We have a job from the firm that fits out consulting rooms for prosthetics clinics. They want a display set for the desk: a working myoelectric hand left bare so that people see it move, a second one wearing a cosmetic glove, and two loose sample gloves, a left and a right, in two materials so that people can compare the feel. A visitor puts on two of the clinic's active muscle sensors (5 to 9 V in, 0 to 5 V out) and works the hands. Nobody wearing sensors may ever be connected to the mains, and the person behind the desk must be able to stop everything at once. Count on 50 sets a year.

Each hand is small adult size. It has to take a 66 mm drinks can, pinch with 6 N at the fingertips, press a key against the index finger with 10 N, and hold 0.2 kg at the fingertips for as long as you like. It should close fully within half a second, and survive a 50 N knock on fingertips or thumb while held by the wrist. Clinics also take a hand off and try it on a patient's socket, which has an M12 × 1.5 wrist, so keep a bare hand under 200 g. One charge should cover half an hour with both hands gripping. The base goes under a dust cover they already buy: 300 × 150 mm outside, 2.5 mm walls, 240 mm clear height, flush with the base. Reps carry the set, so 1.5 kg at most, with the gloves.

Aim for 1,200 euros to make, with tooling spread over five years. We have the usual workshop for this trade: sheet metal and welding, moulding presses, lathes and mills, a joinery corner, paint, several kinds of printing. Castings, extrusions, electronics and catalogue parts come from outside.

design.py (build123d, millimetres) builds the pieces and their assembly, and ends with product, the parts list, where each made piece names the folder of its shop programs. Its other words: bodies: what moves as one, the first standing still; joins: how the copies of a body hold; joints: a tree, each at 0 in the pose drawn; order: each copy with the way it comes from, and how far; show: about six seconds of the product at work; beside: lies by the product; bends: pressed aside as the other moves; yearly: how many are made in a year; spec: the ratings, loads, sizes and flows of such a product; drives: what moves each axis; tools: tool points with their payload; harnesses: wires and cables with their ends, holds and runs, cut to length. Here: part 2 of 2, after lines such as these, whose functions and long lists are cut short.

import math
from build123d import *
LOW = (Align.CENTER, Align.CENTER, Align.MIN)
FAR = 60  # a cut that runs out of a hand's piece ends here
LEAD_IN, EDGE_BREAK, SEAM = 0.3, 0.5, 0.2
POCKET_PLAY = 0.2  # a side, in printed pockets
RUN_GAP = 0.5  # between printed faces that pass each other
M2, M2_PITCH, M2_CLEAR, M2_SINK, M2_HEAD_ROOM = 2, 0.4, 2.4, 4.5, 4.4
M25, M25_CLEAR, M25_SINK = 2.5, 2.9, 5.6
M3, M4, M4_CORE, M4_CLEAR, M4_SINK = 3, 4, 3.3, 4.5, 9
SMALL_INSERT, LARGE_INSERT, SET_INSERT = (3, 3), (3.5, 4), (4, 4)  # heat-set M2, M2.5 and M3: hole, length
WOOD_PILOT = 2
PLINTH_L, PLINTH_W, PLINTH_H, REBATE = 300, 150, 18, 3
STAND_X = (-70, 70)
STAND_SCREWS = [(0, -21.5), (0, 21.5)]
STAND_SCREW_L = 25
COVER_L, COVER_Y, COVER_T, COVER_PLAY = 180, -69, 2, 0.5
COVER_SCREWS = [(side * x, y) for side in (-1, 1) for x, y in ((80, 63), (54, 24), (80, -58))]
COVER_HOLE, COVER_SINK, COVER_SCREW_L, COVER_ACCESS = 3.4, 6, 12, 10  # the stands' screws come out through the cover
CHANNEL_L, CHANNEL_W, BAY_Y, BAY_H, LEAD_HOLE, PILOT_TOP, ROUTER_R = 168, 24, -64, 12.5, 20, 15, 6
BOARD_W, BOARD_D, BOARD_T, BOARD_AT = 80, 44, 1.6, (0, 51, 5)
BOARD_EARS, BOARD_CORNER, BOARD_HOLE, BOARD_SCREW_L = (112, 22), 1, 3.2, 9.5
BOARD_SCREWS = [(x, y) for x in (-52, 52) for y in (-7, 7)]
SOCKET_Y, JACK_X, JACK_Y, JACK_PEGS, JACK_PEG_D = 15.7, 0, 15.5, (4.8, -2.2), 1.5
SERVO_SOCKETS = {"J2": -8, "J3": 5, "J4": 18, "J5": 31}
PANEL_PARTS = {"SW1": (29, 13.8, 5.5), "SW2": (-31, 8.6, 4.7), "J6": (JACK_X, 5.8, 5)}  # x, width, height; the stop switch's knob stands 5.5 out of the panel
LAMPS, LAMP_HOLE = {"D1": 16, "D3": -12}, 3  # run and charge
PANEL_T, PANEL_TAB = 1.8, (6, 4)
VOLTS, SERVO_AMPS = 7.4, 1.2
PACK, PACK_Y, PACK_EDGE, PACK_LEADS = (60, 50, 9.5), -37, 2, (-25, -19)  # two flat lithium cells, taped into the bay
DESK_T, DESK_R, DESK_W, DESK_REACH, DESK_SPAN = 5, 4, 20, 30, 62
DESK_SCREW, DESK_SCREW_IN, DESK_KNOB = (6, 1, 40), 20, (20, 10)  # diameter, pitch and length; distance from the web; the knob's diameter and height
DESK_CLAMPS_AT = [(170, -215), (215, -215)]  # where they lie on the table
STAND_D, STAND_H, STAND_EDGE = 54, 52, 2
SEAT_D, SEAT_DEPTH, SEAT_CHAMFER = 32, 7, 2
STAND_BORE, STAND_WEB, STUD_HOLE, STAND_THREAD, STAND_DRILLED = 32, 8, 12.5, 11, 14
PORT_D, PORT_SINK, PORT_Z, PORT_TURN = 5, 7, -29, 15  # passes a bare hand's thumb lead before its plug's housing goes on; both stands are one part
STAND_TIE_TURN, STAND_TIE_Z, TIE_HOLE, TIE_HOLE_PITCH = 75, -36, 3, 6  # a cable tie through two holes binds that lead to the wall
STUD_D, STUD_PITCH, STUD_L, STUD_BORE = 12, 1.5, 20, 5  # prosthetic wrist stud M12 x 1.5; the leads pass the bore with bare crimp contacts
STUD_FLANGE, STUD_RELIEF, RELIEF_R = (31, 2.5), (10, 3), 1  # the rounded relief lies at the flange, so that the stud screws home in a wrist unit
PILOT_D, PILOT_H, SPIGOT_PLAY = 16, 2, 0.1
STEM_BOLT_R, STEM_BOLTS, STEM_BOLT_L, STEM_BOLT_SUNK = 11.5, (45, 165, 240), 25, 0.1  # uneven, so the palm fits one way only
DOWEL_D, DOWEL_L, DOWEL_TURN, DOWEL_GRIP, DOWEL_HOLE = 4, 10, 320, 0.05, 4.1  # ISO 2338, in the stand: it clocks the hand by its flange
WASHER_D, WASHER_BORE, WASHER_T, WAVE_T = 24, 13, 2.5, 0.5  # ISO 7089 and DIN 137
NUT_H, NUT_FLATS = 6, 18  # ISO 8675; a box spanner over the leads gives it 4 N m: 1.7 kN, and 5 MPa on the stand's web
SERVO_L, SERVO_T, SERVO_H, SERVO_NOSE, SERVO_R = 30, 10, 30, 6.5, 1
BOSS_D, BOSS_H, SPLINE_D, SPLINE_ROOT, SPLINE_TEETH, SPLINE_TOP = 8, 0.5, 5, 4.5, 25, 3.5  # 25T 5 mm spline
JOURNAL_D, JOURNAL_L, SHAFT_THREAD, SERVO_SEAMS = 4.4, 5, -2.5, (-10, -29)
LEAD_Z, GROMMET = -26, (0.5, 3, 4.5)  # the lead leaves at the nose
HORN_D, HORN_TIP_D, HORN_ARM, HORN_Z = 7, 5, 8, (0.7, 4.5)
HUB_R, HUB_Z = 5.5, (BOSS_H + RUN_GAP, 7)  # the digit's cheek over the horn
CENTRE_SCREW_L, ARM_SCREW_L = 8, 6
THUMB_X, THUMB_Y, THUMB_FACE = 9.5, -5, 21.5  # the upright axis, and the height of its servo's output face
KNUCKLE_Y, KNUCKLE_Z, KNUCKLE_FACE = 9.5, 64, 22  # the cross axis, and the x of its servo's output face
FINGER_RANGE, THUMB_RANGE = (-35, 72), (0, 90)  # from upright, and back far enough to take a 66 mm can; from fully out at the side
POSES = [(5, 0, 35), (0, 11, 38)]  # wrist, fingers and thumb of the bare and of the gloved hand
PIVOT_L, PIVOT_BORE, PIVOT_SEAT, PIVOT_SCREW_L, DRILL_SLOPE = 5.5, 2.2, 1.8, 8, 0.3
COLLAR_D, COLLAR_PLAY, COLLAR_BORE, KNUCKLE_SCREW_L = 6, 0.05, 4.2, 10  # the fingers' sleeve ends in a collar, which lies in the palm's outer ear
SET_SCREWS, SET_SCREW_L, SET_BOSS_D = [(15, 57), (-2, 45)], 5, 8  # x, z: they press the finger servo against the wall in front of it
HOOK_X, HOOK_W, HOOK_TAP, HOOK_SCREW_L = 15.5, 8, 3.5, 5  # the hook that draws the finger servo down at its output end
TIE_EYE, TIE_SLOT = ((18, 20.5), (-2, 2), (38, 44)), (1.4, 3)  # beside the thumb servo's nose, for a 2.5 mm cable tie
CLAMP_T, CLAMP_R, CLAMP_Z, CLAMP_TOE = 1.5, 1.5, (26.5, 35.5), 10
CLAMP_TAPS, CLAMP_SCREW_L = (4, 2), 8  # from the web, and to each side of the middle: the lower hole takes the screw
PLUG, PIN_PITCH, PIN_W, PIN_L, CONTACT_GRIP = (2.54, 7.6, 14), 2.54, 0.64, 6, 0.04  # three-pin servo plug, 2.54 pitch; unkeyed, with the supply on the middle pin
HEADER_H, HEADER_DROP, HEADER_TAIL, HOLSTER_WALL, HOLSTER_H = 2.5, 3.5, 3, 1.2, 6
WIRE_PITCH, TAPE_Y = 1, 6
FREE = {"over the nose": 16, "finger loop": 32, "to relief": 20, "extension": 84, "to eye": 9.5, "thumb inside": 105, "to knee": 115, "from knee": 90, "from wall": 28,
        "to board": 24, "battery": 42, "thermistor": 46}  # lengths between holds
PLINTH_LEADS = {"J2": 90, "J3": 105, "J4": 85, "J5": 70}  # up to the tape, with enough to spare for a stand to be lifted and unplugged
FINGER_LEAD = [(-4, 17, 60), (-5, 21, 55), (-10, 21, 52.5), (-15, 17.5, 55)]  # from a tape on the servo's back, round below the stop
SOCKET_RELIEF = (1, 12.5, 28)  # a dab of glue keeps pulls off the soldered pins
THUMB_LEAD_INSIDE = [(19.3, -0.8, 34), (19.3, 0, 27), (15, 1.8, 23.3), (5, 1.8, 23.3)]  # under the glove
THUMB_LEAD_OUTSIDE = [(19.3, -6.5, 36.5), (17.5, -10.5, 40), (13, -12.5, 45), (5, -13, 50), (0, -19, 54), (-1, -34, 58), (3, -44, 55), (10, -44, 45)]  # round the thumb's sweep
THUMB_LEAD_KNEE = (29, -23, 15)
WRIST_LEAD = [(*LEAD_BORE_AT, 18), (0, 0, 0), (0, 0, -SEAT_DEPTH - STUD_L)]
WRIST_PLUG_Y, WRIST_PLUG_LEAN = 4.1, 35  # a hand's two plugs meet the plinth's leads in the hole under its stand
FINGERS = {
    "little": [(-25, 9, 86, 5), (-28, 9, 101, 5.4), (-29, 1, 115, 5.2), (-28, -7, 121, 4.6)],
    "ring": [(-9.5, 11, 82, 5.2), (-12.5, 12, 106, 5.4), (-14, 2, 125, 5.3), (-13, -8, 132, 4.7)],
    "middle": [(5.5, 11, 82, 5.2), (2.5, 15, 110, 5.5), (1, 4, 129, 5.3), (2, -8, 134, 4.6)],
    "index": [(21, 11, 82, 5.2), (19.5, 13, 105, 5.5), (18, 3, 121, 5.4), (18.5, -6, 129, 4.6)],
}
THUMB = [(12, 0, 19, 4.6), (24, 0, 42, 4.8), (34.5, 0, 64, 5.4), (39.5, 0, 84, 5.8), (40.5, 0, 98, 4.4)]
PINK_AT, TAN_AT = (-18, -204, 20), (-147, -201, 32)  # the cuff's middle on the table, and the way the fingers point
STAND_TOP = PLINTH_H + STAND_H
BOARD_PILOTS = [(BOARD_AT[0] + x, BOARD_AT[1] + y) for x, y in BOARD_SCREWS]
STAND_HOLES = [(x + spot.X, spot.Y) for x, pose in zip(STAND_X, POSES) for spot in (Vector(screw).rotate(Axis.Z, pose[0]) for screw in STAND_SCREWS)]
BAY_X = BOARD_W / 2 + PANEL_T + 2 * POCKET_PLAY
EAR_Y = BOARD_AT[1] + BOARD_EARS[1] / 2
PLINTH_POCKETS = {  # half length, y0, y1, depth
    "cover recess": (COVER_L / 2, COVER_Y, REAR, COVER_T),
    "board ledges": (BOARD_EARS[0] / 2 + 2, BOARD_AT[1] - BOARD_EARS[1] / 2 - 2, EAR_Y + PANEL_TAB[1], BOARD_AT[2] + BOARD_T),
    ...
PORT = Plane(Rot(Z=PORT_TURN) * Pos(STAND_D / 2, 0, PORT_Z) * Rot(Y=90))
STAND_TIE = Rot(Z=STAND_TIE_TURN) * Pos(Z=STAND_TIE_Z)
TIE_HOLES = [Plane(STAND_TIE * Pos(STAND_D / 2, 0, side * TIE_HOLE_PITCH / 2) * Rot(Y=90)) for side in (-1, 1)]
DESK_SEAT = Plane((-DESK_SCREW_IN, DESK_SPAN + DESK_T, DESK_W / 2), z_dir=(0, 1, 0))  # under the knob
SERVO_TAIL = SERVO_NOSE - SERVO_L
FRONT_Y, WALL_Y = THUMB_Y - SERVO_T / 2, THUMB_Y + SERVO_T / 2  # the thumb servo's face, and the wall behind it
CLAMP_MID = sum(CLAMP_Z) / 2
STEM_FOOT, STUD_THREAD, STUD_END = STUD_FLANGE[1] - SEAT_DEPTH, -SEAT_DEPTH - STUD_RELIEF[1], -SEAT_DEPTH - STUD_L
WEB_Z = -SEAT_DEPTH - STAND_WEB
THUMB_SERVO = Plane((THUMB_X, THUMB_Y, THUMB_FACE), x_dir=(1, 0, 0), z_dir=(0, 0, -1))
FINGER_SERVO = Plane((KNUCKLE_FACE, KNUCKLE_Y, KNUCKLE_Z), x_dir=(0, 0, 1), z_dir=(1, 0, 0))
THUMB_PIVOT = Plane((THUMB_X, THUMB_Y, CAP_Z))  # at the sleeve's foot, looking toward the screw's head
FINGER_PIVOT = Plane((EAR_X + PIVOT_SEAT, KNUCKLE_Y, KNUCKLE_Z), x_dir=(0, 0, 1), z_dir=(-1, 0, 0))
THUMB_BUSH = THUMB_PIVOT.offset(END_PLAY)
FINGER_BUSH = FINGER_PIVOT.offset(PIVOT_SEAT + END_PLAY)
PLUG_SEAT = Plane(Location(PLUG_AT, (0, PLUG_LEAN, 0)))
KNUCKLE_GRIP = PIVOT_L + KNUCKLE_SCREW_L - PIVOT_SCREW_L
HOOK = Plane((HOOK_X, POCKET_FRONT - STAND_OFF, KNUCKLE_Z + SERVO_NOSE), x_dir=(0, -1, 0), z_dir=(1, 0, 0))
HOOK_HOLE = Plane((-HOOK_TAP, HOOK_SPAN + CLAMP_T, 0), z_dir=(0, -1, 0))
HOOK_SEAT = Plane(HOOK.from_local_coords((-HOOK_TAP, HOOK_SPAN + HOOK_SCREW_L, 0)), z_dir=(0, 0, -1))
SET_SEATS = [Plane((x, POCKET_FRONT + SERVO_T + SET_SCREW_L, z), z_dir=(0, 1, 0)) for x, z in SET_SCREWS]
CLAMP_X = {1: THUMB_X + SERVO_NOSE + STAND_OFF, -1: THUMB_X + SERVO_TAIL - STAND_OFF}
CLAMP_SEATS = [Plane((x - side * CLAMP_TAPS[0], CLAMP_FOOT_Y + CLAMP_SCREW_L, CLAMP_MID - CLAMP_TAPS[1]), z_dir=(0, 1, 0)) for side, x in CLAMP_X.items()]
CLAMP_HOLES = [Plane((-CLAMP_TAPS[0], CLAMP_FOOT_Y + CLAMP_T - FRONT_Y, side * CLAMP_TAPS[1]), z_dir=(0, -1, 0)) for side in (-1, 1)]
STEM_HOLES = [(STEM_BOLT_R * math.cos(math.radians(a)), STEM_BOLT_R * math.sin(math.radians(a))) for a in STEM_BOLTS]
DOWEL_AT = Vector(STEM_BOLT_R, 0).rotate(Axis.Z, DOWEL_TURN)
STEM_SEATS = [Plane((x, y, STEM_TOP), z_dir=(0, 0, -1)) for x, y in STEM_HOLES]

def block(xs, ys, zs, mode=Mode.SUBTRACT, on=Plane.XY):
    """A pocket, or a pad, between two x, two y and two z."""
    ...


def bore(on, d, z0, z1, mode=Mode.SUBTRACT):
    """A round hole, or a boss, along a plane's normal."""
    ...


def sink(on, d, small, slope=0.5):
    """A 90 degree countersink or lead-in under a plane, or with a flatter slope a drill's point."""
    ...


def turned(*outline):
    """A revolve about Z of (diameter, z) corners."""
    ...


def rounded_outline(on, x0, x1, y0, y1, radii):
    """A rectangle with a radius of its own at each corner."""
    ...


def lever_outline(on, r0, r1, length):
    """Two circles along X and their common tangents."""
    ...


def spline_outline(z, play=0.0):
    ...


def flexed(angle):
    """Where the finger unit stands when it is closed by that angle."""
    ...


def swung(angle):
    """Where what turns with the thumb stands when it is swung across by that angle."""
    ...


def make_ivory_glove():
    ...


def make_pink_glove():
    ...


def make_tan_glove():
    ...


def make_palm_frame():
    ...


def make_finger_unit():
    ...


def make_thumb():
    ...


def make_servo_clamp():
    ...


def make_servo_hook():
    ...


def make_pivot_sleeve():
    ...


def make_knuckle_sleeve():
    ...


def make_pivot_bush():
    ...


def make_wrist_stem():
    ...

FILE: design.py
def make_wrist_stud():
    flange_d, relief_d, spigot_d = STUD_FLANGE[0], STUD_RELIEF[0], PILOT_D - SPIGOT_PLAY
    run_out = (STUD_D - relief_d) / 2
    with BuildPart() as stud:
        turned((STUD_BORE, STUD_END), (relief_d, STUD_END), (STUD_D, STUD_END + run_out), (STUD_D, STUD_THREAD), (relief_d, STUD_THREAD + run_out), (relief_d, -SEAT_DEPTH),
               (flange_d, -SEAT_DEPTH), (flange_d, STEM_FOOT), (spigot_d, STEM_FOOT), (spigot_d, STEM_FOOT + PILOT_H), (STUD_BORE, STEM_FOOT + PILOT_H))
        fillet(stud.edges().filter_by(GeomType.CIRCLE).filter_by(lambda e: abs(2 * e.radius - relief_d) < 0.01 and e.center().Z > STUD_END + 1), RELIEF_R)
        rims = stud.edges().filter_by(GeomType.CIRCLE).group_by(Axis.Z)
        chamfer([*rims[-1], rims[0].sort_by(SortBy.RADIUS)[0]], EDGE_BREAK)
        for x, y in STEM_HOLES:
            seat = Plane((x, y, -SEAT_DEPTH), z_dir=(0, 0, -1))
            bore(seat, M25_CLEAR, -STUD_FLANGE[1], 0)
            sink(seat, M25_SINK + 2 * STEM_BOLT_SUNK, M25)
        bore(Plane(DOWEL_AT), DOWEL_HOLE, -SEAT_DEPTH, STEM_FOOT)
    return stud.part


def make_stand():
    with BuildPart() as stand:
        turned((STAND_BORE, -STAND_H), (STAND_D, -STAND_H), (STAND_D, 0), (SEAT_D, 0), (SEAT_D, -SEAT_DEPTH), (STUD_HOLE, -SEAT_DEPTH), (STUD_HOLE, WEB_Z), (STAND_BORE, WEB_Z))
        fillet(stand.edges().group_by(Axis.Z)[-1].sort_by(SortBy.RADIUS)[-1], STAND_EDGE)
        chamfer(stand.edges().group_by(Axis.Z)[-1].sort_by(SortBy.RADIUS)[0], SEAT_CHAMFER)
        chamfer(stand.edges().group_by(Axis.Z)[0], EDGE_BREAK)
        for x, y in STAND_SCREWS:
            bore(Plane((x, y, -STAND_H)), M4, 0, STAND_THREAD)
            bore(Plane((x, y, -STAND_H)), M4_CORE, 0, STAND_DRILLED)
        bore(Plane(DOWEL_AT), DOWEL_D - DOWEL_GRIP, WEB_Z, -SEAT_DEPTH)
        bore(PORT, PORT_D, -STAND_D / 2, 1)
        sink(PORT, PORT_SINK, M2)
        for hole in TIE_HOLES:
            bore(hole, TIE_HOLE, -STAND_D / 2, 1)
    return stand.part


def make_plinth():
    with BuildPart() as plinth:
        Box(PLINTH_L, PLINTH_W, PLINTH_H - REBATE, align=LOW)
        Box(PLINTH_L - 2 * REBATE, PLINTH_W - 2 * REBATE, PLINTH_H, align=LOW)
        for half, y0, y1, depth in PLINTH_POCKETS.values():
            extrude(rounded_outline(Plane.XY, -half, half, y0, y1, [ROUTER_R] * 4), depth, mode=Mode.SUBTRACT)
        for x in STAND_X:
            bore(Plane((x, 0, 0)), LEAD_HOLE, 0, PLINTH_H)
        for x, y in STAND_HOLES:
            seat = Plane((x, y, COVER_T), z_dir=(0, 0, -1))
            bore(seat, M4_CLEAR, -PLINTH_H, 0)
            sink(seat, M4_SINK, M4)
        for x, y in COVER_SCREWS + BOARD_PILOTS:
            bore(Plane((x, y, 0)), WOOD_PILOT, 0, PILOT_TOP)
    return plinth.part


def make_bay_cover():
    with BuildPart() as cover:
        extrude(rounded_outline(Plane.XY, COVER_PLAY - COVER_L / 2, COVER_L / 2 - COVER_PLAY, COVER_Y + COVER_PLAY, PLINTH_W / 2, [ROUTER_R] * 4), COVER_T)
        for x, y in COVER_SCREWS:
            seat = Plane((x, y, 0), z_dir=(0, 0, -1))
            bore(seat, COVER_HOLE, -COVER_T, 0)
            sink(seat, COVER_SINK, COVER_HOLE)
        for x, y in STAND_HOLES:
            bore(Plane((x, y, 0)), COVER_ACCESS, 0, COVER_T)
    return cover.part


def make_rear_panel():
    """Shuts the bay. Its two tabs are caught between the board's ears and the plinth, and the cover holds it up."""
    half, front, face, top = BAY_X - POCKET_PLAY, EAR_Y + RUN_GAP, PLINTH_W / 2, BOARD_AT[2] + BOARD_T
    with BuildPart() as panel:
        block((-half, half), (front, face), (COVER_T, BAY_H - POCKET_PLAY), Mode.ADD)
        block((-half - PANEL_TAB[0], half + PANEL_TAB[0]), (EAR_Y + POCKET_PLAY, EAR_Y + PANEL_TAB[1] - POCKET_PLAY), (COVER_T, top - POCKET_PLAY), Mode.ADD)
        block((PANEL_T - half, half - PANEL_T), (0, face - PANEL_T), (0, BAY_H))
        block((-half, half), (0, front), (0, BAY_H))
        chamfer(panel.edges().group_by(Axis.Z)[-1], LEAD_IN)
        for x, width, _ in PANEL_PARTS.values():
            block((x - width / 2 - POCKET_PLAY, x + width / 2 + POCKET_PLAY), (front, face), (top - POCKET_PLAY, BAY_H))
        for x in LAMPS.values():
            bore(Plane((x, face, top + LAMP_HOLE / 4), z_dir=(0, -1, 0)), LAMP_HOLE, 0, PANEL_T)
    return panel.part


def make_desk_clamp():
    """A C milled from plate: one jaw lies on the plinth, and the screw in the other presses up under the desk top."""
    outer = DESK_R + DESK_T
    with BuildPart() as clamp:
        with BuildSketch():
            add(rounded_outline(Plane.XY, -DESK_REACH, DESK_T, -DESK_T, DESK_SPAN + DESK_T, (0, outer, outer, 0)))
            add(rounded_outline(Plane.XY, -FAR, 0, 0, DESK_SPAN, (0, DESK_R, DESK_R, 0)), mode=Mode.SUBTRACT)
        extrude(amount=DESK_W)
        bore(DESK_SEAT, DESK_SCREW[0], -DESK_T, 0)
    return clamp.part


def make_controller_board():
    with BuildPart() as board:
        with BuildSketch() as outline:
            Rectangle(BOARD_W, BOARD_D)
            Rectangle(*BOARD_EARS)
            fillet(outline.vertices(), BOARD_CORNER)
            with Locations(BOARD_SCREWS):
                Circle(BOARD_HOLE / 2, mode=Mode.SUBTRACT)
            with Locations([(JACK_X, JACK_Y + y) for y in JACK_PEGS]):
                Circle(JACK_PEG_D / 2, mode=Mode.SUBTRACT)
        extrude(amount=BOARD_T)
    return board.part


# Bought parts

def servo_case():
    """The servo with its lugs milled off."""
    with BuildPart() as case:
        extrude(rounded_outline(Plane.XY, SERVO_TAIL, SERVO_NOSE, -SERVO_T / 2, SERVO_T / 2, [SERVO_R] * 4), -SERVO_H)
        for z in SERVO_SEAMS:
            with BuildSketch(Plane.XY.offset(z)):
                Rectangle(FAR, FAR)
                add(rounded_outline(Plane.XY, SERVO_TAIL + SEAM, SERVO_NOSE - SEAM, SEAM - SERVO_T / 2, SERVO_T / 2 - SEAM, [SERVO_R] * 4), mode=Mode.SUBTRACT)
            extrude(amount=SEAM, mode=Mode.SUBTRACT)
        bore(Plane.XY, BOSS_D, 0, BOSS_H, Mode.ADD)
        bore(Plane.XY, JOURNAL_D + 0.04, -JOURNAL_L, BOSS_H)
        with Locations((SERVO_NOSE + GROMMET[0] / 2, 0, LEAD_Z)):
            Box(*GROMMET)
    return case.part


def make_finger_servo():
    return servo_case()


def make_thumb_servo():
    return servo_case()


def make_servo_shaft():
    with BuildPart() as shaft:
        bore(Plane.XY, JOURNAL_D, -JOURNAL_L, HORN_Z[0], Mode.ADD)
        extrude(spline_outline(HORN_Z[0], 0.02), SPLINE_TOP - HORN_Z[0])
        bore(Plane.XY, M2, SHAFT_THREAD, SPLINE_TOP)
    return shaft.part


def make_servo_horn():
    with BuildPart() as horn:
        extrude(lever_outline(Plane.XY.offset(HORN_Z[0]), HORN_D / 2, HORN_TIP_D / 2, HORN_ARM), HORN_Z[1] - HORN_Z[0], dir=(0, 0, 1))
        extrude(spline_outline(0), SPLINE_TOP, mode=Mode.SUBTRACT)
        bore(Plane.XY, M2_CLEAR, *HORN_Z)
        bore(Plane((HORN_ARM, 0, 0)), M2, *HORN_Z)
    return horn.part


def make_lead_plug():
    with BuildPart() as plug:
        Box(*PLUG, align=LOW)
        with GridLocations(0, PIN_PITCH, 1, 3):
            Box(PIN_W - CONTACT_GRIP, PIN_W - CONTACT_GRIP, PIN_L + 1, align=LOW, mode=Mode.SUBTRACT)
    return plug.part


def make_lead_socket():
    with BuildPart() as socket:
        block((-PLUG[0] / 2, PLUG[0] / 2), (-PLUG[1] / 2, PLUG[1] / 2), (-HEADER_H, 0), Mode.ADD)
        for y in (-PIN_PITCH, 0, PIN_PITCH):
            across = (y - PIN_W / 2, y + PIN_W / 2)
            block((-PIN_W / 2, PIN_W / 2), across, (-HEADER_DROP, PIN_L), Mode.ADD)
            block((-PIN_W / 2, HEADER_TAIL), across, (-HEADER_DROP - PIN_W / 2, PIN_W / 2 - HEADER_DROP), Mode.ADD)
    return socket.part


def make_battery():
    with BuildPart() as pack:
        Box(*PACK)
        fillet(pack.edges().filter_by(Axis.Y), PACK_EDGE)
    return pack.part


def make_insert(insert, d):
    with BuildPart() as sleeve:
        turned((d, 0), (d, -insert[1]), (insert[0], -insert[1]), (insert[0], 0))
    return sleeve.part


def make_screw(d, length, head, point=0.0, key=None):
    """head: (diameter, z) corners from the shank up. key: its hexagon across flats; without one, a cross recess."""
    top = head[-1][1]
    with BuildPart() as screw:
        turned((0, -length), (d * (0.2 if point else 0.8), -length), (d, (point or d / 10) - length), *head, (0, top))
        with BuildSketch(Plane.XY.offset(top)):
            if key:
                RegularPolygon(key / 2, 6, major_radius=False)
            else:
                Rectangle(d, d / 4)
                Rectangle(d / 4, d)
        extrude(amount=-0.4 * d, mode=Mode.SUBTRACT)
    return screw.part


def make_desk_screw():
    (d, _, length), (knob_d, knob_h) = DESK_SCREW, DESK_KNOB
    with BuildPart() as screw:
        turned((0, -length), (0.8 * d, -length), (d, d / 10 - length), (d, 0), (knob_d, 0), (knob_d, knob_h), (0, knob_h))
    return screw.part


def make_set_screw():
    return make_screw(M3, SET_SCREW_L, [(M3, 0)], key=1.5)


def make_wrist_washer(thickness):
    with BuildPart() as washer:
        turned((WASHER_BORE, 0), (WASHER_D, 0), (WASHER_D, thickness), (WASHER_BORE, thickness))
    return washer.part


def make_wrist_dowel():
    with BuildPart() as dowel:
        Cylinder(DOWEL_D / 2, DOWEL_L, align=LOW)
        chamfer(dowel.edges().filter_by(GeomType.CIRCLE), DOWEL_D / 10)
    return dowel.part


def make_wrist_nut():
    with BuildPart() as nut:
        with BuildSketch():
            RegularPolygon(NUT_FLATS / 2, 6, major_radius=False)
            Circle(STUD_D / 2, mode=Mode.SUBTRACT)
        extrude(amount=NUT_H)
    return nut.part


def lying(x, y, heading):
    """A glove on the table, palm down."""
    return Pos(x, y) * Rot(Z=heading + 90) * Rot(X=90)


PALMS = [Pos(x, 0, STAND_TOP) * Rot(Z=pose[0]) for x, pose in zip(STAND_X, POSES)]
KNUCKLES = [palm * flexed(pose[1]) for palm, pose in zip(PALMS, POSES)]
THUMBS = [palm * swung(pose[2]) for palm, pose in zip(PALMS, POSES)]
HORNS = [place for fingers, thumb in zip(KNUCKLES, THUMBS) for place in (fingers * FINGER_SERVO.location, thumb * THUMB_SERVO.location)]
BUSHES = [place for fingers, thumb in zip(KNUCKLES, THUMBS) for place in (fingers * FINGER_BUSH.location, thumb * THUMB_BUSH.location)]
BATTERY = Pos(0, PACK_Y, BAY_H - PACK[2] / 2)
FROM_BELOW = Rot(X=180)

if __name__ == "__main__":
    stand, stem, stud, dowel, nut = make_stand(), make_wrist_stem(), make_wrist_stud(), make_wrist_dowel(), make_wrist_nut()
    washer, wave_washer = make_wrist_washer(WASHER_T), make_wrist_washer(WAVE_T)
    frame, clamp, finger_unit, thumb = make_palm_frame(), make_servo_clamp(), make_finger_unit(), make_thumb()
    finger_servo, thumb_servo, shaft, horn = make_finger_servo(), make_thumb_servo(), make_servo_shaft(), make_servo_horn()
    pivot, bush, plug, socket = make_pivot_sleeve(), make_pivot_bush(), make_lead_plug(), make_lead_socket()
    hook, knuckle_sleeve, set_screw = make_servo_hook(), make_knuckle_sleeve(), make_set_screw()
    small_insert, large_insert, set_insert = make_insert(SMALL_INSERT, M2), make_insert(LARGE_INSERT, M25), make_insert(SET_INSERT, M3)
    centre_screw, arm_screw = (make_screw(M2, length, [(M2, -1.25), (M2_SINK, 0)], key=1.3) for length in (CENTRE_SCREW_L, ARM_SCREW_L))
    clamp_screw, hook_screw = (make_screw(M2, length, [(M2, 0), (4, 0), (4, 0.7), (2.4, 1.6)]) for length in (CLAMP_SCREW_L, HOOK_SCREW_L))
    pivot_screw, knuckle_screw = (make_screw(M2, length, [(M2, 0), (3.8, 0), (3.8, 1.8), (3.5, 2)], key=1.5) for length in (PIVOT_SCREW_L, KNUCKLE_SCREW_L))
    stem_bolt = make_screw(M25, STEM_BOLT_L, [(M25, -1.55), (M25_SINK, 0)], key=1.5)
    stand_screw = make_screw(M4, STAND_SCREW_L, [(M4, -2.5), (M4_SINK, 0)], key=2.5)
    board_screw = make_screw(2.9, BOARD_SCREW_L, [(2.9, 0), (5.5, 0), (5.5, 1.4), (3.6, 2.4)], point=2.3)
    cover_screw = make_screw(3, COVER_SCREW_L, [(3, -1.5), (COVER_SINK, 0)], point=3.6)
    desk_clamp, desk_screw = make_desk_clamp(), make_desk_screw()
    assembly = Compound(children=[
        Location() * make_plinth(),  # Plinth-1
        Location() * make_bay_cover(),  # Bay cover-1
        Location() * make_rear_panel(),  # Rear panel-1
        Pos(BOARD_AT) * make_controller_board(),  # Controller board-1
        BATTERY * make_battery(),  # Battery-1
        *[Pos(x, y, BOARD_AT[2]) * FROM_BELOW * board_screw for x, y in BOARD_PILOTS],  # Board screw
        *[Pos(x, y) * FROM_BELOW * cover_screw for x, y in COVER_SCREWS],  # Cover screw
        *[Pos(x, y, COVER_T) * FROM_BELOW * stand_screw for x, y in STAND_HOLES],  # Stand screw
        *[palm * stand for palm in PALMS],  # Stand
        *[palm * Pos(DOWEL_AT) * Pos(Z=WEB_Z) * dowel for palm in PALMS],  # Wrist dowel
        *[palm * Pos(Z=WEB_Z - WASHER_T) * washer for palm in PALMS],  # Wrist washer
        *[palm * Pos(Z=WEB_Z - WASHER_T - WAVE_T) * wave_washer for palm in PALMS],  # Wave washer
        *[palm * Pos(Z=WEB_Z - WASHER_T - WAVE_T - NUT_H) * Rot(Z=PORT_TURN + 30) * nut for palm in PALMS],  # Wrist nut
        *[palm * stem for palm in PALMS],  # Wrist stem
        *[palm * stud for palm in PALMS],  # Wrist stud
        *[palm * Pos(x, y, STEM_BOLT_SUNK - SEAT_DEPTH) * FROM_BELOW * stem_bolt for palm in PALMS for x, y in STEM_HOLES],  # Stem bolt
        *[palm * seat.location * large_insert for palm in PALMS for seat in STEM_SEATS],  # Stem insert
        *[palm * frame for palm in PALMS],  # Palm frame
        *[palm * Pos(CLAMP_X[side], FRONT_Y, CLAMP_MID) * Rot(Y=90 - 90 * side) * clamp for palm in PALMS for side in (1, -1)],  # Servo clamp
        *[palm * seat.location * clamp_screw for palm in PALMS for seat in CLAMP_SEATS],  # Clamp screw
        *[palm * HOOK.location * hook for palm in PALMS],  # Servo hook
        *[palm * HOOK_SEAT.location * hook_screw for palm in PALMS],  # Hook screw
        *[palm * seat.location * set_insert for palm in PALMS for seat in SET_SEATS],  # Set screw insert
        *[palm * seat.location * set_screw for palm in PALMS for seat in SET_SEATS],  # Set screw
        *[palm * FINGER_SERVO.location * finger_servo for palm in PALMS],  # Finger servo
        *[palm * THUMB_SERVO.location * thumb_servo for palm in PALMS],  # Thumb servo
        *[place * shaft for place in HORNS[::2]],  # Finger servo shaft
        *[place * shaft for place in HORNS[1::2]],  # Thumb servo shaft
        *[place * horn for place in HORNS],  # Servo horn
        *[place * Pos(0, 0, HUB_Z[1]) * centre_screw for place in HORNS],  # Centre screw
        *[place * Pos(HORN_ARM, 0, HUB_Z[1]) * arm_screw for place in HORNS],  # Horn screw
        *[place * finger_unit for place in KNUCKLES],  # Finger unit
        *[place * Pos(THUMB_X, THUMB_Y) * thumb for place in THUMBS],  # Thumb
        *[place * bush for place in BUSHES],  # Pivot bush
        *[palm * THUMB_PIVOT.location * pivot for palm in PALMS],  # Pivot sleeve
        *[palm * THUMB_PIVOT.offset(PIVOT_L).location * pivot_screw for palm in PALMS],  # Pivot screw
        *[palm * FINGER_PIVOT.location * knuckle_sleeve for palm in PALMS],  # Knuckle sleeve
        *[palm * FINGER_PIVOT.offset(KNUCKLE_GRIP).location * knuckle_screw for palm in PALMS],  # Knuckle screw
        *[palm * seat.location * small_insert for palm in PALMS for seat in (FINGER_PIVOT, THUMB_PIVOT)],  # Pivot insert
        *[palm * PLUG_SEAT.location * socket for palm in PALMS],  # Lead socket
        *[palm * PLUG_SEAT.location * plug for palm in PALMS],  # Lead plug
        PALMS[1] * make_ivory_glove(),  # Ivory glove-1
        lying(*TAN_AT) * make_tan_glove(),  # Tan glove-1
        lying(*PINK_AT) * make_pink_glove(),  # Pink glove-1
        *[Pos(x, y) * desk_clamp for x, y in DESK_CLAMPS_AT],  # Desk clamp
        *[Pos(x, y) * DESK_SEAT.location * desk_screw for x, y in DESK_CLAMPS_AT],  # Desk screw
    ])

HANDS = ("bare", "gloved")
HAND_SOCKETS = [("J2", "J3"), ("J5", "J4")]  # fingers, thumb
UP, DOWN = [0, 0, 1], [0, 0, -1]
SERVO = "KST X10 Mini digital high-voltage metal-gear servo 30 x 10 x 30, 7.4 V 1.2 A, 0.54 N m, 67 rpm, travel 120 deg, ball bearings and potentiometer"
SERVO_RATED, SERVO_PEAK, SERVO_SPEED = 0.2, 0.54, 400  # estimated without end; stalled and unloaded, the least that it gives on an empty pack
PINCH, SIDE_PINCH, KNOCK = 8, 13, 50
BLACK = "#2c2c2e plastic"


def at(place, *point):
    return list((place * Pos(*point)).position)


def way(place, *direction):
    return list((place * Pos(*direction)).position - place.position)


def one(piece, hand):
    return f"{piece}-{hand + 1}"


def some(piece, hand, count=2):
    """A hand's copies of a piece; of a pair at the joints, the fingers' comes first."""
    return [f"{piece}-{hand * count + k + 1}" for k in range(count)]


def turning(hand, joint):
    """What turns with the fingers (joint 0) or with the thumb (1)."""
    own = (("Finger unit", "Finger servo shaft"), ("Thumb", "Thumb servo shaft"))[joint]
    return [one(piece, hand) for piece in own] + [some(piece, hand)[joint] for piece in ("Servo horn", "Centre screw", "Horn screw", "Pivot bush")]


def thread(male, d, pitch, z0, z1, x=0, y=0):
    return {"male": male, "d": d, "pitch": pitch, "from": [x, y, z0], "to": [x, y, z1]}


def clamp_threads(holes):
    return [{"male": False, "d": M2, "pitch": M2_PITCH, "from": list(hole.origin), "to": list(hole.offset(CLAMP_T).origin)} for hole in holes]


def hand_steps(h):
    """One hand, built aside and bolted into its stand. Its servos come from the mill, without their lugs."""
    def put(copies, direction, travel, place=PALMS[h]):
        return {"put": [copies] if isinstance(copies, str) else copies, "from": way(place, *direction), "travel": travel}

    left, right, front, back = (-1, 0, 0), (1, 0, 0), (0, -1, 0), (0, 1, 0)
    insert, bush, horn, centre, arm = (some(piece, h) for piece in ("Pivot insert", "Pivot bush", "Servo horn", "Centre screw", "Horn screw"))
    name = HANDS[h]
    return [
        {"group": f"{name} fingers", "steps": [{"put": [one("Finger unit", h)]}, put(bush[0], right, 8)]},
        {"group": f"{name} thumb", "steps": [{"put": [one("Thumb", h)]}, put(bush[1], DOWN, 8)]},
        {"group": f"{name} stand", "steps": [{"put": [one("Stand", h)]}, put(one("Wrist dowel", h), UP, 20)]},
        {"group": f"{name} finger drive", "steps": [{"put": [one("Finger servo", h), one("Finger servo shaft", h)]}, put(one("Servo hook", h), front, 15)]},
        {"group": f"{name} extension", "steps": [{"put": [one("Lead socket", h)]}]},  # soldered on the bench; its free end then leads the way into the palm
        {"group": f"{name} hand", "steps": [
            {"put": [one("Palm frame", h)]},
            put(insert[0], left, 20), put(insert[1], UP, 15), put(some("Stem insert", h, 3), DOWN, 10), put(some("Set screw insert", h), back, 10),
            put(f"@{name} finger drive", UP, 40), put(some("Set screw", h), back, 10), put(one("Hook screw", h), DOWN, 35),
            {"put": [f"@{name} extension"], "path": [way(PALMS[h] * PLUG_SEAT.location, *move) for move in ((0, 0, HOLSTER_H - HOLSTER_WALL), (-20, 0, 0))]},
            put([one("Thumb servo", h), one("Thumb servo shaft", h)], front, 25),
            put(some("Servo clamp", h)[0], right, 25), put(some("Servo clamp", h)[1], left, 25), put(some("Clamp screw", h), back, 20),
            {"put": [one("Lead plug", h)], "path": [way(PALMS[h] * PLUG_SEAT.location, 0, 0, PIN_L + RUN_GAP), way(PALMS[h], 0, 20, 0)]},
            put(horn[1], DOWN, 15), put(f"@{name} thumb", right, 30, THUMBS[h]), put(one("Pivot sleeve", h), UP, 15), put(one("Pivot screw", h), UP, 15), put([centre[1], arm[1]], DOWN, 15),
            put(horn[0], right, 15), put(f"@{name} fingers", UP, 30, KNUCKLES[h]), put(one("Knuckle sleeve", h), left, 20), put(one("Knuckle screw", h), left, 20), put([centre[0], arm[0]], right, 15),
            put(one("Wrist stem", h), DOWN, 15), put(one("Wrist stud", h), DOWN, 15), put(some("Stem bolt", h, 3), DOWN, 50),
            put(f"@{name} stand", DOWN, 30), *[put(one(piece, h), DOWN, 50) for piece in ("Wrist washer", "Wave washer", "Wrist nut")]]},
    ]


def lead_end(servo, seat, h):
    """A servo's own lead, which leaves the grommet in its nose."""
    place = PALMS[h] * seat.location * Pos(SERVO_NOSE + GROMMET[0], 0, LEAD_Z)
    return {"on": one(servo, h), "by": "lead", "at": at(place, 0, 0, 0), "out": way(place, 1, 0, 0), "row": way(place, 0, 0, 1), "pitch": WIRE_PITCH}

def servo_wires(first, last, ref):
    k = list(SERVO_SOCKETS).index(ref) + 1
    cores = ((f"RETURN{k}", "black", SERVO_AMPS), (f"VSERVO{k}", "red", SERVO_AMPS), (f"PULSE{k}", "brown", 0.01))
    return [[net, f"{first}.{pin}", f"{last}.{pin}", f"AWG26 {colour}", amps] for pin, (net, colour, amps) in enumerate(cores, 1)]


def hand_harnesses(h):
    """A hand's leads end in two servo plugs, whose housings go on once the contacts are through the stud or the port. Under the stand they meet two leads from the controller."""
    palm, name, (finger_ref, thumb_ref) = PALMS[h], HANDS[h], HAND_SOCKETS[h]
    holster, inward = palm * PLUG_SEAT.location, 1 - 2 * h
    marked = {"keyed": "by numbered marker sleeves"}

    def led(points, beside=0):
        return [at(palm, x, y + beside, z) for x, y, z in points]

    def wrist_plug(side, upward):
        place = Pos(STAND_X[h], side * WRIST_PLUG_Y, PLINTH_H) * Rot(Y=-inward * WRIST_PLUG_LEAN)
        return {"on": "Plinth-1", "by": "Dupont 3", "at": at(place, 0, 0, 0), "out": way(place, 0, 0, upward), "row": [0, 1, 0], **marked}

    def hand_plug(side):
        return dict(wrist_plug(side, 1), fitted_in_place=True)

    def plinth_lead(part, ref, side, mate):
        x, z = SERVO_SOCKETS[ref], (COVER_T + BAY_H) / 2
        points = [[STAND_X[h] + inward * LEAD_HOLE, side * WRIST_PLUG_Y, z], [x + inward * CHANNEL_W / 2, 0, z], [x + inward * TAPE_Y, -TAPE_Y, z]]
        return {"name": f"{name} {part} plinth lead", "after": "Board screw-1",
                "ends": {"wrist": dict(wrist_plug(side, -1), mates=f"{name} {mate}.wrist"), "board": {"board": "Controller board-1", "ref": ref, **marked}},
                "holds": {"tape": {"by": "tape", "on": "Plinth-1", "at": [x, TAPE_Y, BAY_H - WIRE_PITCH], "along": [0, 1, 0]}},
                "runs": [{"via": ["wrist", PLINTH_LEADS[ref], *points, "tape", FREE["to board"], "board"], "cover": "bonded"}], "wires": servo_wires("wrist", "board", ref)}

    eye_x, eye_y, eye_z = TIE_EYE
    thumb_holds = {"eye": {"tie": one("Palm frame", h), "at": at(palm, eye_x[1] - WIRE_PITCH + POCKET_PLAY, eye_y[0] - WIRE_PITCH - POCKET_PLAY, sum(eye_z) / 2), "along": DOWN}}
    if name == "gloved":
        thumb_runs = [{"via": ["servo", FREE["to eye"], "eye", FREE["thumb inside"], *led(THUMB_LEAD_INSIDE), *led(WRIST_LEAD, -WIRE_PITCH), "wrist"], "cover": "bonded"}]
    else:
        port, wall = palm * PORT.location, palm * STAND_TIE
        thumb_holds["knee"] = {"at": at(palm, *THUMB_LEAD_KNEE), "along": way(palm, 0.4, 0.5, -0.75)}
        thumb_holds["wall"] = {"tie": one("Stand", h), "at": at(wall, STAND_BORE / 2 - 1.5 * WIRE_PITCH, 0, 0), "along": way(wall, 0, 1, 0), "after": one("Wrist nut", h)}
        thumb_runs = [{"via": ["servo", FREE["to eye"], "eye", FREE["to knee"], *led(THUMB_LEAD_OUTSIDE), "knee"], "cover": "bonded", "dressed": True},
                      {"via": ["knee", FREE["from knee"], at(port, -14, -7, 4), at(port, 0, 0, 0), at(port, 0, 0, -12), "wall", FREE["from wall"], "wrist"], "cover": "sleeve"}]
    return [
        {"name": f"{name} finger servo lead", "after": one("Lead plug", h),
         "ends": {"servo": lead_end("Finger servo", FINGER_SERVO, h),
                  "plug": {"on": one("Lead socket", h), "drawn": one("Lead plug", h), "by": "Dupont 3", "at": at(holster, 0, 0, PLUG[2]), "out": way(holster, 0, 0, 1), "row": way(holster, 0, 1, 0)}},
         "holds": {"tape": {"by": "tape", "on": one("Finger servo", h), "at": at(palm * FINGER_SERVO.location, WIRE_PITCH, -SERVO_T / 2 - WIRE_PITCH, LEAD_Z), "along": DOWN}},
         "runs": [{"via": ["servo", FREE["over the nose"], "tape", FREE["finger loop"], *led(FINGER_LEAD), "plug"], "cover": "bonded"}], "wires": servo_wires("servo", "plug", finger_ref)},
        {"name": f"{name} finger extension", "after": one("Lead socket", h),
         "ends": {"holster": {"on": one("Lead socket", h), "by": "solder", "at": at(holster, HEADER_TAIL, 0, -HEADER_DROP), "out": way(holster, 1, 0, 0), "row": way(holster, 0, 1, 0), "pitch": PIN_PITCH},
                  "wrist": hand_plug(1)},
         "holds": {"relief": {"by": "glue", "on": one("Palm frame", h), "at": at(palm, *SOCKET_RELIEF), "along": DOWN, "after": f"@{name} extension"}},
         "runs": [{"via": ["holster", FREE["to relief"], "relief", FREE["extension"], *led(WRIST_LEAD, WIRE_PITCH), "wrist"], "cover": "bonded"}], "wires": servo_wires("holster", "wrist", finger_ref)},
        {"name": f"{name} thumb servo lead", "after": one("Thumb servo", h), "ends": {"servo": lead_end("Thumb servo", THUMB_SERVO, h), "wrist": hand_plug(-1)},
         "holds": thumb_holds, "runs": thumb_runs, "wires": servo_wires("servo", "wrist", thumb_ref)},
        plinth_lead("finger", finger_ref, 1, "finger extension"), plinth_lead("thumb", thumb_ref, -1, "thumb servo lead"),
    ]


def pack_lead(name, x, pitch, socket, wires):
    return {"name": f"{name} lead", "after": "Battery-1", "runs": [["pack", FREE[name], "board"]],
            "ends": {"pack": {"on": "Battery-1", "by": "lead", "at": at(BATTERY, x, PACK[1] / 2, -2), "out": [0, 1, 0], "row": [1, 0, 0], "pitch": pitch},
                     "board": {"board": "Controller board-1", "ref": socket, "out": [0, -1, 0]}},
            "wires": [[net, f"pack.{pin}", f"board.{pin}", wire, amps] for pin, (net, wire, amps) in enumerate(wires, 1)]}


product = {
    "name": "Two-servo myoelectric hand with elastomer gloves, display set",
    "yearly": 50,
    "pieces": {
        "Plinth": {"folder": "plinth", "material": "MDF", "finish": "#3b3c46 paint"},
        "Bay cover": {"folder": "bay_cover", "material": "ABS", "finish": "black plastic"},
        "Rear panel": {"folder": "rear_panel", "material": "PA12", "finish": BLACK},
        "Controller board": {"folder": "controller_board", "material": "FR4", "finish": "green plastic"},
        "Desk clamp": {"folder": "desk_clamp", "material": "aluminium 6061-T6", "finish": "#3b3c46 paint",
                       "threads": [{"male": False, "d": DESK_SCREW[0], "pitch": DESK_SCREW[1], "from": list(DESK_SEAT.origin), "to": list(DESK_SEAT.offset(-DESK_T).origin)}]},
        "Stand": {"folder": "stand", "material": "acetal (POM)", "finish": "white plastic", "threads": [thread(False, M4, 0.7, -STAND_H, STAND_THREAD - STAND_H, x, y) for x, y in STAND_SCREWS]},
        "Wrist stem": {"folder": "wrist_stem", "material": "acetal (POM)", "finish": "#d3dbe0 plastic"},
        "Wrist stud": {"folder": "wrist_stud", "material": "stainless steel 303", "finish": "stainless steel", "threads": [thread(True, STUD_D, STUD_PITCH, STUD_END, STUD_THREAD)]},
        "Palm frame": {"folder": "palm_frame", "material": "PA12", "finish": BLACK},
        "Finger unit": {"folder": "finger_unit", "material": "PA12", "finish": BLACK},
        "Thumb": {"folder": "thumb", "material": "PA12", "finish": BLACK},
        "Servo clamp": {"folder": "servo_clamp", "material": "stainless steel 304", "finish": "stainless steel", "threads": clamp_threads(CLAMP_HOLES)},
        "Servo hook": {"folder": "servo_hook", "material": "stainless steel 304", "finish": "blackened steel", "threads": clamp_threads([HOOK_HOLE])},
        "Knuckle sleeve": {"folder": "knuckle_sleeve", "material": "stainless steel 303", "finish": "blackened steel"},
        "Pivot sleeve": {"folder": "pivot_sleeve", "material": "stainless steel 303", "finish": "stainless steel"},
        "Pivot bush": {"folder": "pivot_bush", "material": "acetal (POM)", "finish": "black plastic"},
        # The TPE is the oil-extended styrene gel of such gloves, about Shore 00 25: 0.08 MPa at small strains, and 1300 % at break.
        "Ivory glove": {"folder": "ivory_glove", "material": "TPE", "finish": "#e6d5b2 rubber"},
        "Tan glove": {"folder": "tan_glove", "material": "TPE", "finish": "#cfb088 rubber"},
        "Pink glove": {"folder": "pink_glove", "material": "silicone", "finish": "#deb4a8 rubber"},
        "Finger servo": {"bought": f"{SERVO}, for the fingers", "finish": "#2b2624 paint", "grams": 22},
        "Finger servo shaft": {"bought": f"{SERVO}, for the fingers", "finish": "steel", "grams": 1, "threads": [thread(False, M2, M2_PITCH, SPLINE_TOP, SHAFT_THREAD)]},
        "Thumb servo": {"bought": f"{SERVO}, for the thumb", "finish": "#2b2624 paint", "grams": 22},
        "Thumb servo shaft": {"bought": f"{SERVO}, for the thumb", "finish": "steel", "grams": 1, "threads": [thread(False, M2, M2_PITCH, SPLINE_TOP, SHAFT_THREAD)]},
        "Servo horn": {"bought": "aluminium servo horn 25T, 8 mm arm", "material": "aluminium 6061-T6", "finish": "black paint", "grams": 0.6, "threads": [thread(False, M2, M2_PITCH, HORN_Z[1], HORN_Z[0], HORN_ARM)]},
        "Battery": {"bought": "lithium polymer battery 2S 7.4 V 1200 mAh with protection board, balancer and thermistor", "finish": "blue plastic", "grams": 52},
        "Lead plug": {"bought": "servo plug, 3 pins at 2.54, 3 A", "finish": "black plastic", "grams": 0.4},
        "Lead socket": {"bought": "right-angle pin header, 3 pins at 2.54, 3 A", "finish": "black plastic", "grams": 0.2},
        "Pivot insert": {"bought": f"INSERT M2x{SMALL_INSERT[1]}"},
        "Stem insert": {"bought": f"INSERT M2.5x{LARGE_INSERT[1]}"},
        "Set screw insert": {"bought": f"INSERT M3x{SET_INSERT[1]}"},
        # Pivot, knuckle, centre, horn, clamp, hook and set screws, stem bolts and wrist nuts go on with removable threadlocker, which is listed as no join
        "Pivot screw": {"bought": f"ISO4762 M2x{PIVOT_SCREW_L}", "finish": "stainless steel"},
        "Knuckle screw": {"bought": f"ISO4762 M2x{KNUCKLE_SCREW_L}", "finish": "blackened steel"},
        "Centre screw": {"bought": f"ISO10642 M2x{CENTRE_SCREW_L}"},
        "Horn screw": {"bought": f"ISO10642 M2x{ARM_SCREW_L}"},
        "Clamp screw": {"bought": f"ISO7045 M2x{CLAMP_SCREW_L}"},  # at 0.04 N m each screw draws its clamp with 100 N, against 25 N from the stalled servo
        "Hook screw": {"bought": f"ISO7045 M2x{HOOK_SCREW_L}"},
        "Set screw": {"bought": f"ISO4026 M3x{SET_SCREW_L}"},  # tightened to 0.03 N m with a torque driver, since a printed wall carries it
        "Stem bolt": {"bought": f"ISO10642 M2.5x{STEM_BOLT_L}"},
        "Wrist washer": {"bought": "ISO7089 M12"},
        "Wave washer": {"bought": "DIN137 M12"},
        "Wrist nut": {"bought": "ISO4035 M12x1.5"},
        "Wrist dowel": {"bought": f"ISO2338 {DOWEL_D}x{DOWEL_L}"},
        "Stand screw": {"bought": f"ISO10642 M4x{STAND_SCREW_L}"},
        "Board screw": {"bought": f"TAPPING 2.9x{BOARD_SCREW_L}"},
        "Cover screw": {"bought": f"WOOD 3x{COVER_SCREW_L}"},
        "Desk screw": {"bought": f"plastic-knob screw M6x{DESK_SCREW[2]} with nylon tip", "finish": "black plastic", "grams": 12, "threads": [thread(True, DESK_SCREW[0], DESK_SCREW[1], -DESK_SCREW[2], 0)]},
    },
    "bodies": {"display": ["Plinth-1"], **{f"{name} {part}": turning(h, joint) for h, name in enumerate(HANDS) for joint, part in enumerate(("fingers", "thumb"))}},
    "joins": [
        *[join for h in range(2) for join in (
            [some("Pivot bush", h)[0], one("Finger unit", h), "press"], [some("Pivot bush", h)[1], one("Thumb", h), "press"],
            [one("Wrist dowel", h), one("Stand", h), "press"],
            [one("Lead socket", h), one("Palm frame", h), "glue"],
            [one("Lead plug", h), one("Lead socket", h), "press"],  # spring contacts that pull off by hand
            *[[insert, one("Palm frame", h), "press"] for insert in some("Pivot insert", h) + some("Set screw insert", h) + some("Stem insert", h, 3)])],  # knurled, and melted in
        ["Battery-1", "Plinth-1", "glue"],  # stretch-release tape, so the pack can be changed
        ["Ivory glove-1", "Stand-2", "press"],  # the cuff only clings; the glove stays on because its wrist is narrower than the palm
    ],
    "joints": [joint for name, palm, (_, closed, across) in zip(HANDS, PALMS, POSES) for joint in (
        {"name": f"{name} grip", "type": "hinge", "on": "display", "moves": f"{name} fingers", "at": at(palm, KNUCKLE_FACE, KNUCKLE_Y, KNUCKLE_Z), "axis": way(palm, 1, 0, 0), "range": [a - closed for a in FINGER_RANGE]},
        {"name": f"{name} swing", "type": "hinge", "on": "display", "moves": f"{name} thumb", "at": at(palm, THUMB_X, THUMB_Y, THUMB_FACE), "axis": DOWN, "range": [a - across for a in THUMB_RANGE]})],
    "drives": [{"joint": f"{name} {joint}", "by": [one(servo, h), one(f"{servo} shaft", h)], "rated": SERVO_RATED, "peak": SERVO_PEAK, "speed": SERVO_SPEED, "brake": False}
               for h, name in enumerate(HANDS) for joint, servo in (("grip", "Finger servo"), ("swing", "Thumb servo"))],
    "tools": [{"on": one("Finger unit", h), "at": at(place, *FINGERS["middle"][-1][:3]), "payload_kg": 0.2} for h, place in enumerate(KNUCKLES)],
    "order": [
        *hand_steps(0), *hand_steps(1),
        {"put": ["Plinth-1"]},
        {"group": "controller", "steps": [{"put": ["Controller board-1"]}, {"put": ["Rear panel-1"], "from": [0, 1, 0], "travel": 20}]},
        {"put": ["@controller"], "from": DOWN, "travel": 25},
        {"put": some("Board screw", 0, len(BOARD_SCREWS)), "from": DOWN, "travel": 20},
        *[step for h, name in enumerate(HANDS) for step in ({"put": [f"@{name} hand"], "from": UP, "travel": 30}, {"put": some("Stand screw", h), "from": DOWN, "travel": 35})],
        {"put": ["Battery-1"], "from": DOWN, "travel": 20},
        {"put": ["Bay cover-1"], "from": DOWN, "travel": 15},
        {"put": some("Cover screw", 0, len(COVER_SCREWS)), "from": DOWN, "travel": 20},
        {"put": ["Ivory glove-1"], "from": UP, "travel": 150},  # stretched over the hand and rolled down
        {"put": ["Tan glove-1", "Pink glove-1"], "from": UP, "travel": 40},
        {"put": some("Desk clamp", 0), "from": UP, "travel": 40},
        {"put": some("Desk screw", 0), "from": [0, 1, 0], "travel": 50},
    ],
    # The worn glove travels with the digits over their whole range. Fully closed, its back is stretched by a fifth and takes about 0.04 N m, beside 0.15 for the payload.
    "bends": [["Ivory glove-1", "Finger unit-2"], ["Ivory glove-1", "Thumb-2"]],
    # Rails: BAT, 7.4 V (8.4 when full) from the pack at J1 (XT30, AWG20), 6.3 A fuse; VSERVO behind Q1, 1.2 A a servo at stall; VRUN, 40 mA, for U1's 5 V and the sensors.
    # Each servo has its own driver and potentiometer, a 2 A fuse, a 0.1 ohm shunt, and a three-wire AWG26 lead (2.6 A) from J2 to J5 (JST PH, 2 A); there are no brakes.
    # U2 reads the shunts. After 0.3 s of stall it eases that servo's target back until it holds with its rated torque; if the current stays up, it turns Q1 off.
    # The stop switch SW1 cuts all four servos and U2. SW2 chooses between the muscle sensors and a demonstration of the grips.
    # J6 takes either two active muscle sensors (5 to 9 V in, 0 to 5 V out) or a 9 V supply for the charger U3, which watches the pack's thermistor at J7.
    # The wearer's sensors, the 9 V supply and U2's firmware are not part of this design
    "harnesses": [*hand_harnesses(0), *hand_harnesses(1),
                  pack_lead("battery", PACK_LEADS[0], 2, "J1", [("GND", "AWG20 silicone black", 4 * SERVO_AMPS), ("BAT", "AWG20 silicone red", 4 * SERVO_AMPS)]),
                  pack_lead("thermistor", PACK_LEADS[1], WIRE_PITCH, "J7", [("GND", "AWG26 white", 0.001), ("THERM", "AWG26 yellow", 0.001)])],
    "beside": ["Tan glove-1", "Pink glove-1", *some("Desk clamp", 0), *some("Desk screw", 0)],
    "show": [
        {"move": {"bare grip": -35, "bare swing": 43}, "seconds": 0.8},
        {"move": {"bare grip": 37}, "seconds": 1},
        {"move": {"bare grip": 0}, "seconds": 0.5},
        {"move": {"bare swing": -35}, "seconds": 0.7},
        {"move": {"bare grip": 46}, "seconds": 0.6},
        {"move": {"bare swing": 28}, "seconds": 0.7},
        {"move": {"bare swing": -35}, "seconds": 0.6},
        {"move": {"bare grip": 72}, "seconds": 0.5},
        {"move": {"bare grip": 0, "bare swing": 0}, "seconds": 1},
    ],
    "spec": {
        "grams": 1390,
        "volts": VOLTS,
        "mates": [["Wrist stud-1", "M12x1.5"]],
        "loads": [  # each pinch at its peak, before it is eased back, a sideways and a backward knock on the fingers, and a knock on the thumb
            {"on": "Finger unit-1", "newtons": PINCH, "at": at(KNUCKLES[0], *FINGERS["index"][-1][:3]), "way": way(KNUCKLES[0], 0, 1, 0)},
            {"on": "Thumb-1", "newtons": SIDE_PINCH, "at": at(THUMBS[0] * Pos(THUMB_X, THUMB_Y), *THUMB[-1][:3]), "way": way(THUMBS[0], 0, 1, 0)},
            *[{"on": "Finger unit-1", "newtons": KNOCK, "at": at(KNUCKLES[0], *FINGERS["little"][-1][:3]), "way": way(KNUCKLES[0], side, 0, 0)} for side in (1, -1)],
            {"on": "Finger unit-1", "newtons": KNOCK, "at": at(KNUCKLES[0], *FINGERS["middle"][-1][:3]), "way": way(KNUCKLES[0], 0, 1, 0)},
            {"on": "Thumb-1", "newtons": KNOCK, "at": at(THUMBS[0] * Pos(THUMB_X, THUMB_Y), *THUMB[-1][:3]), "way": way(THUMBS[0], -1, 0, 0)}],
    },
}
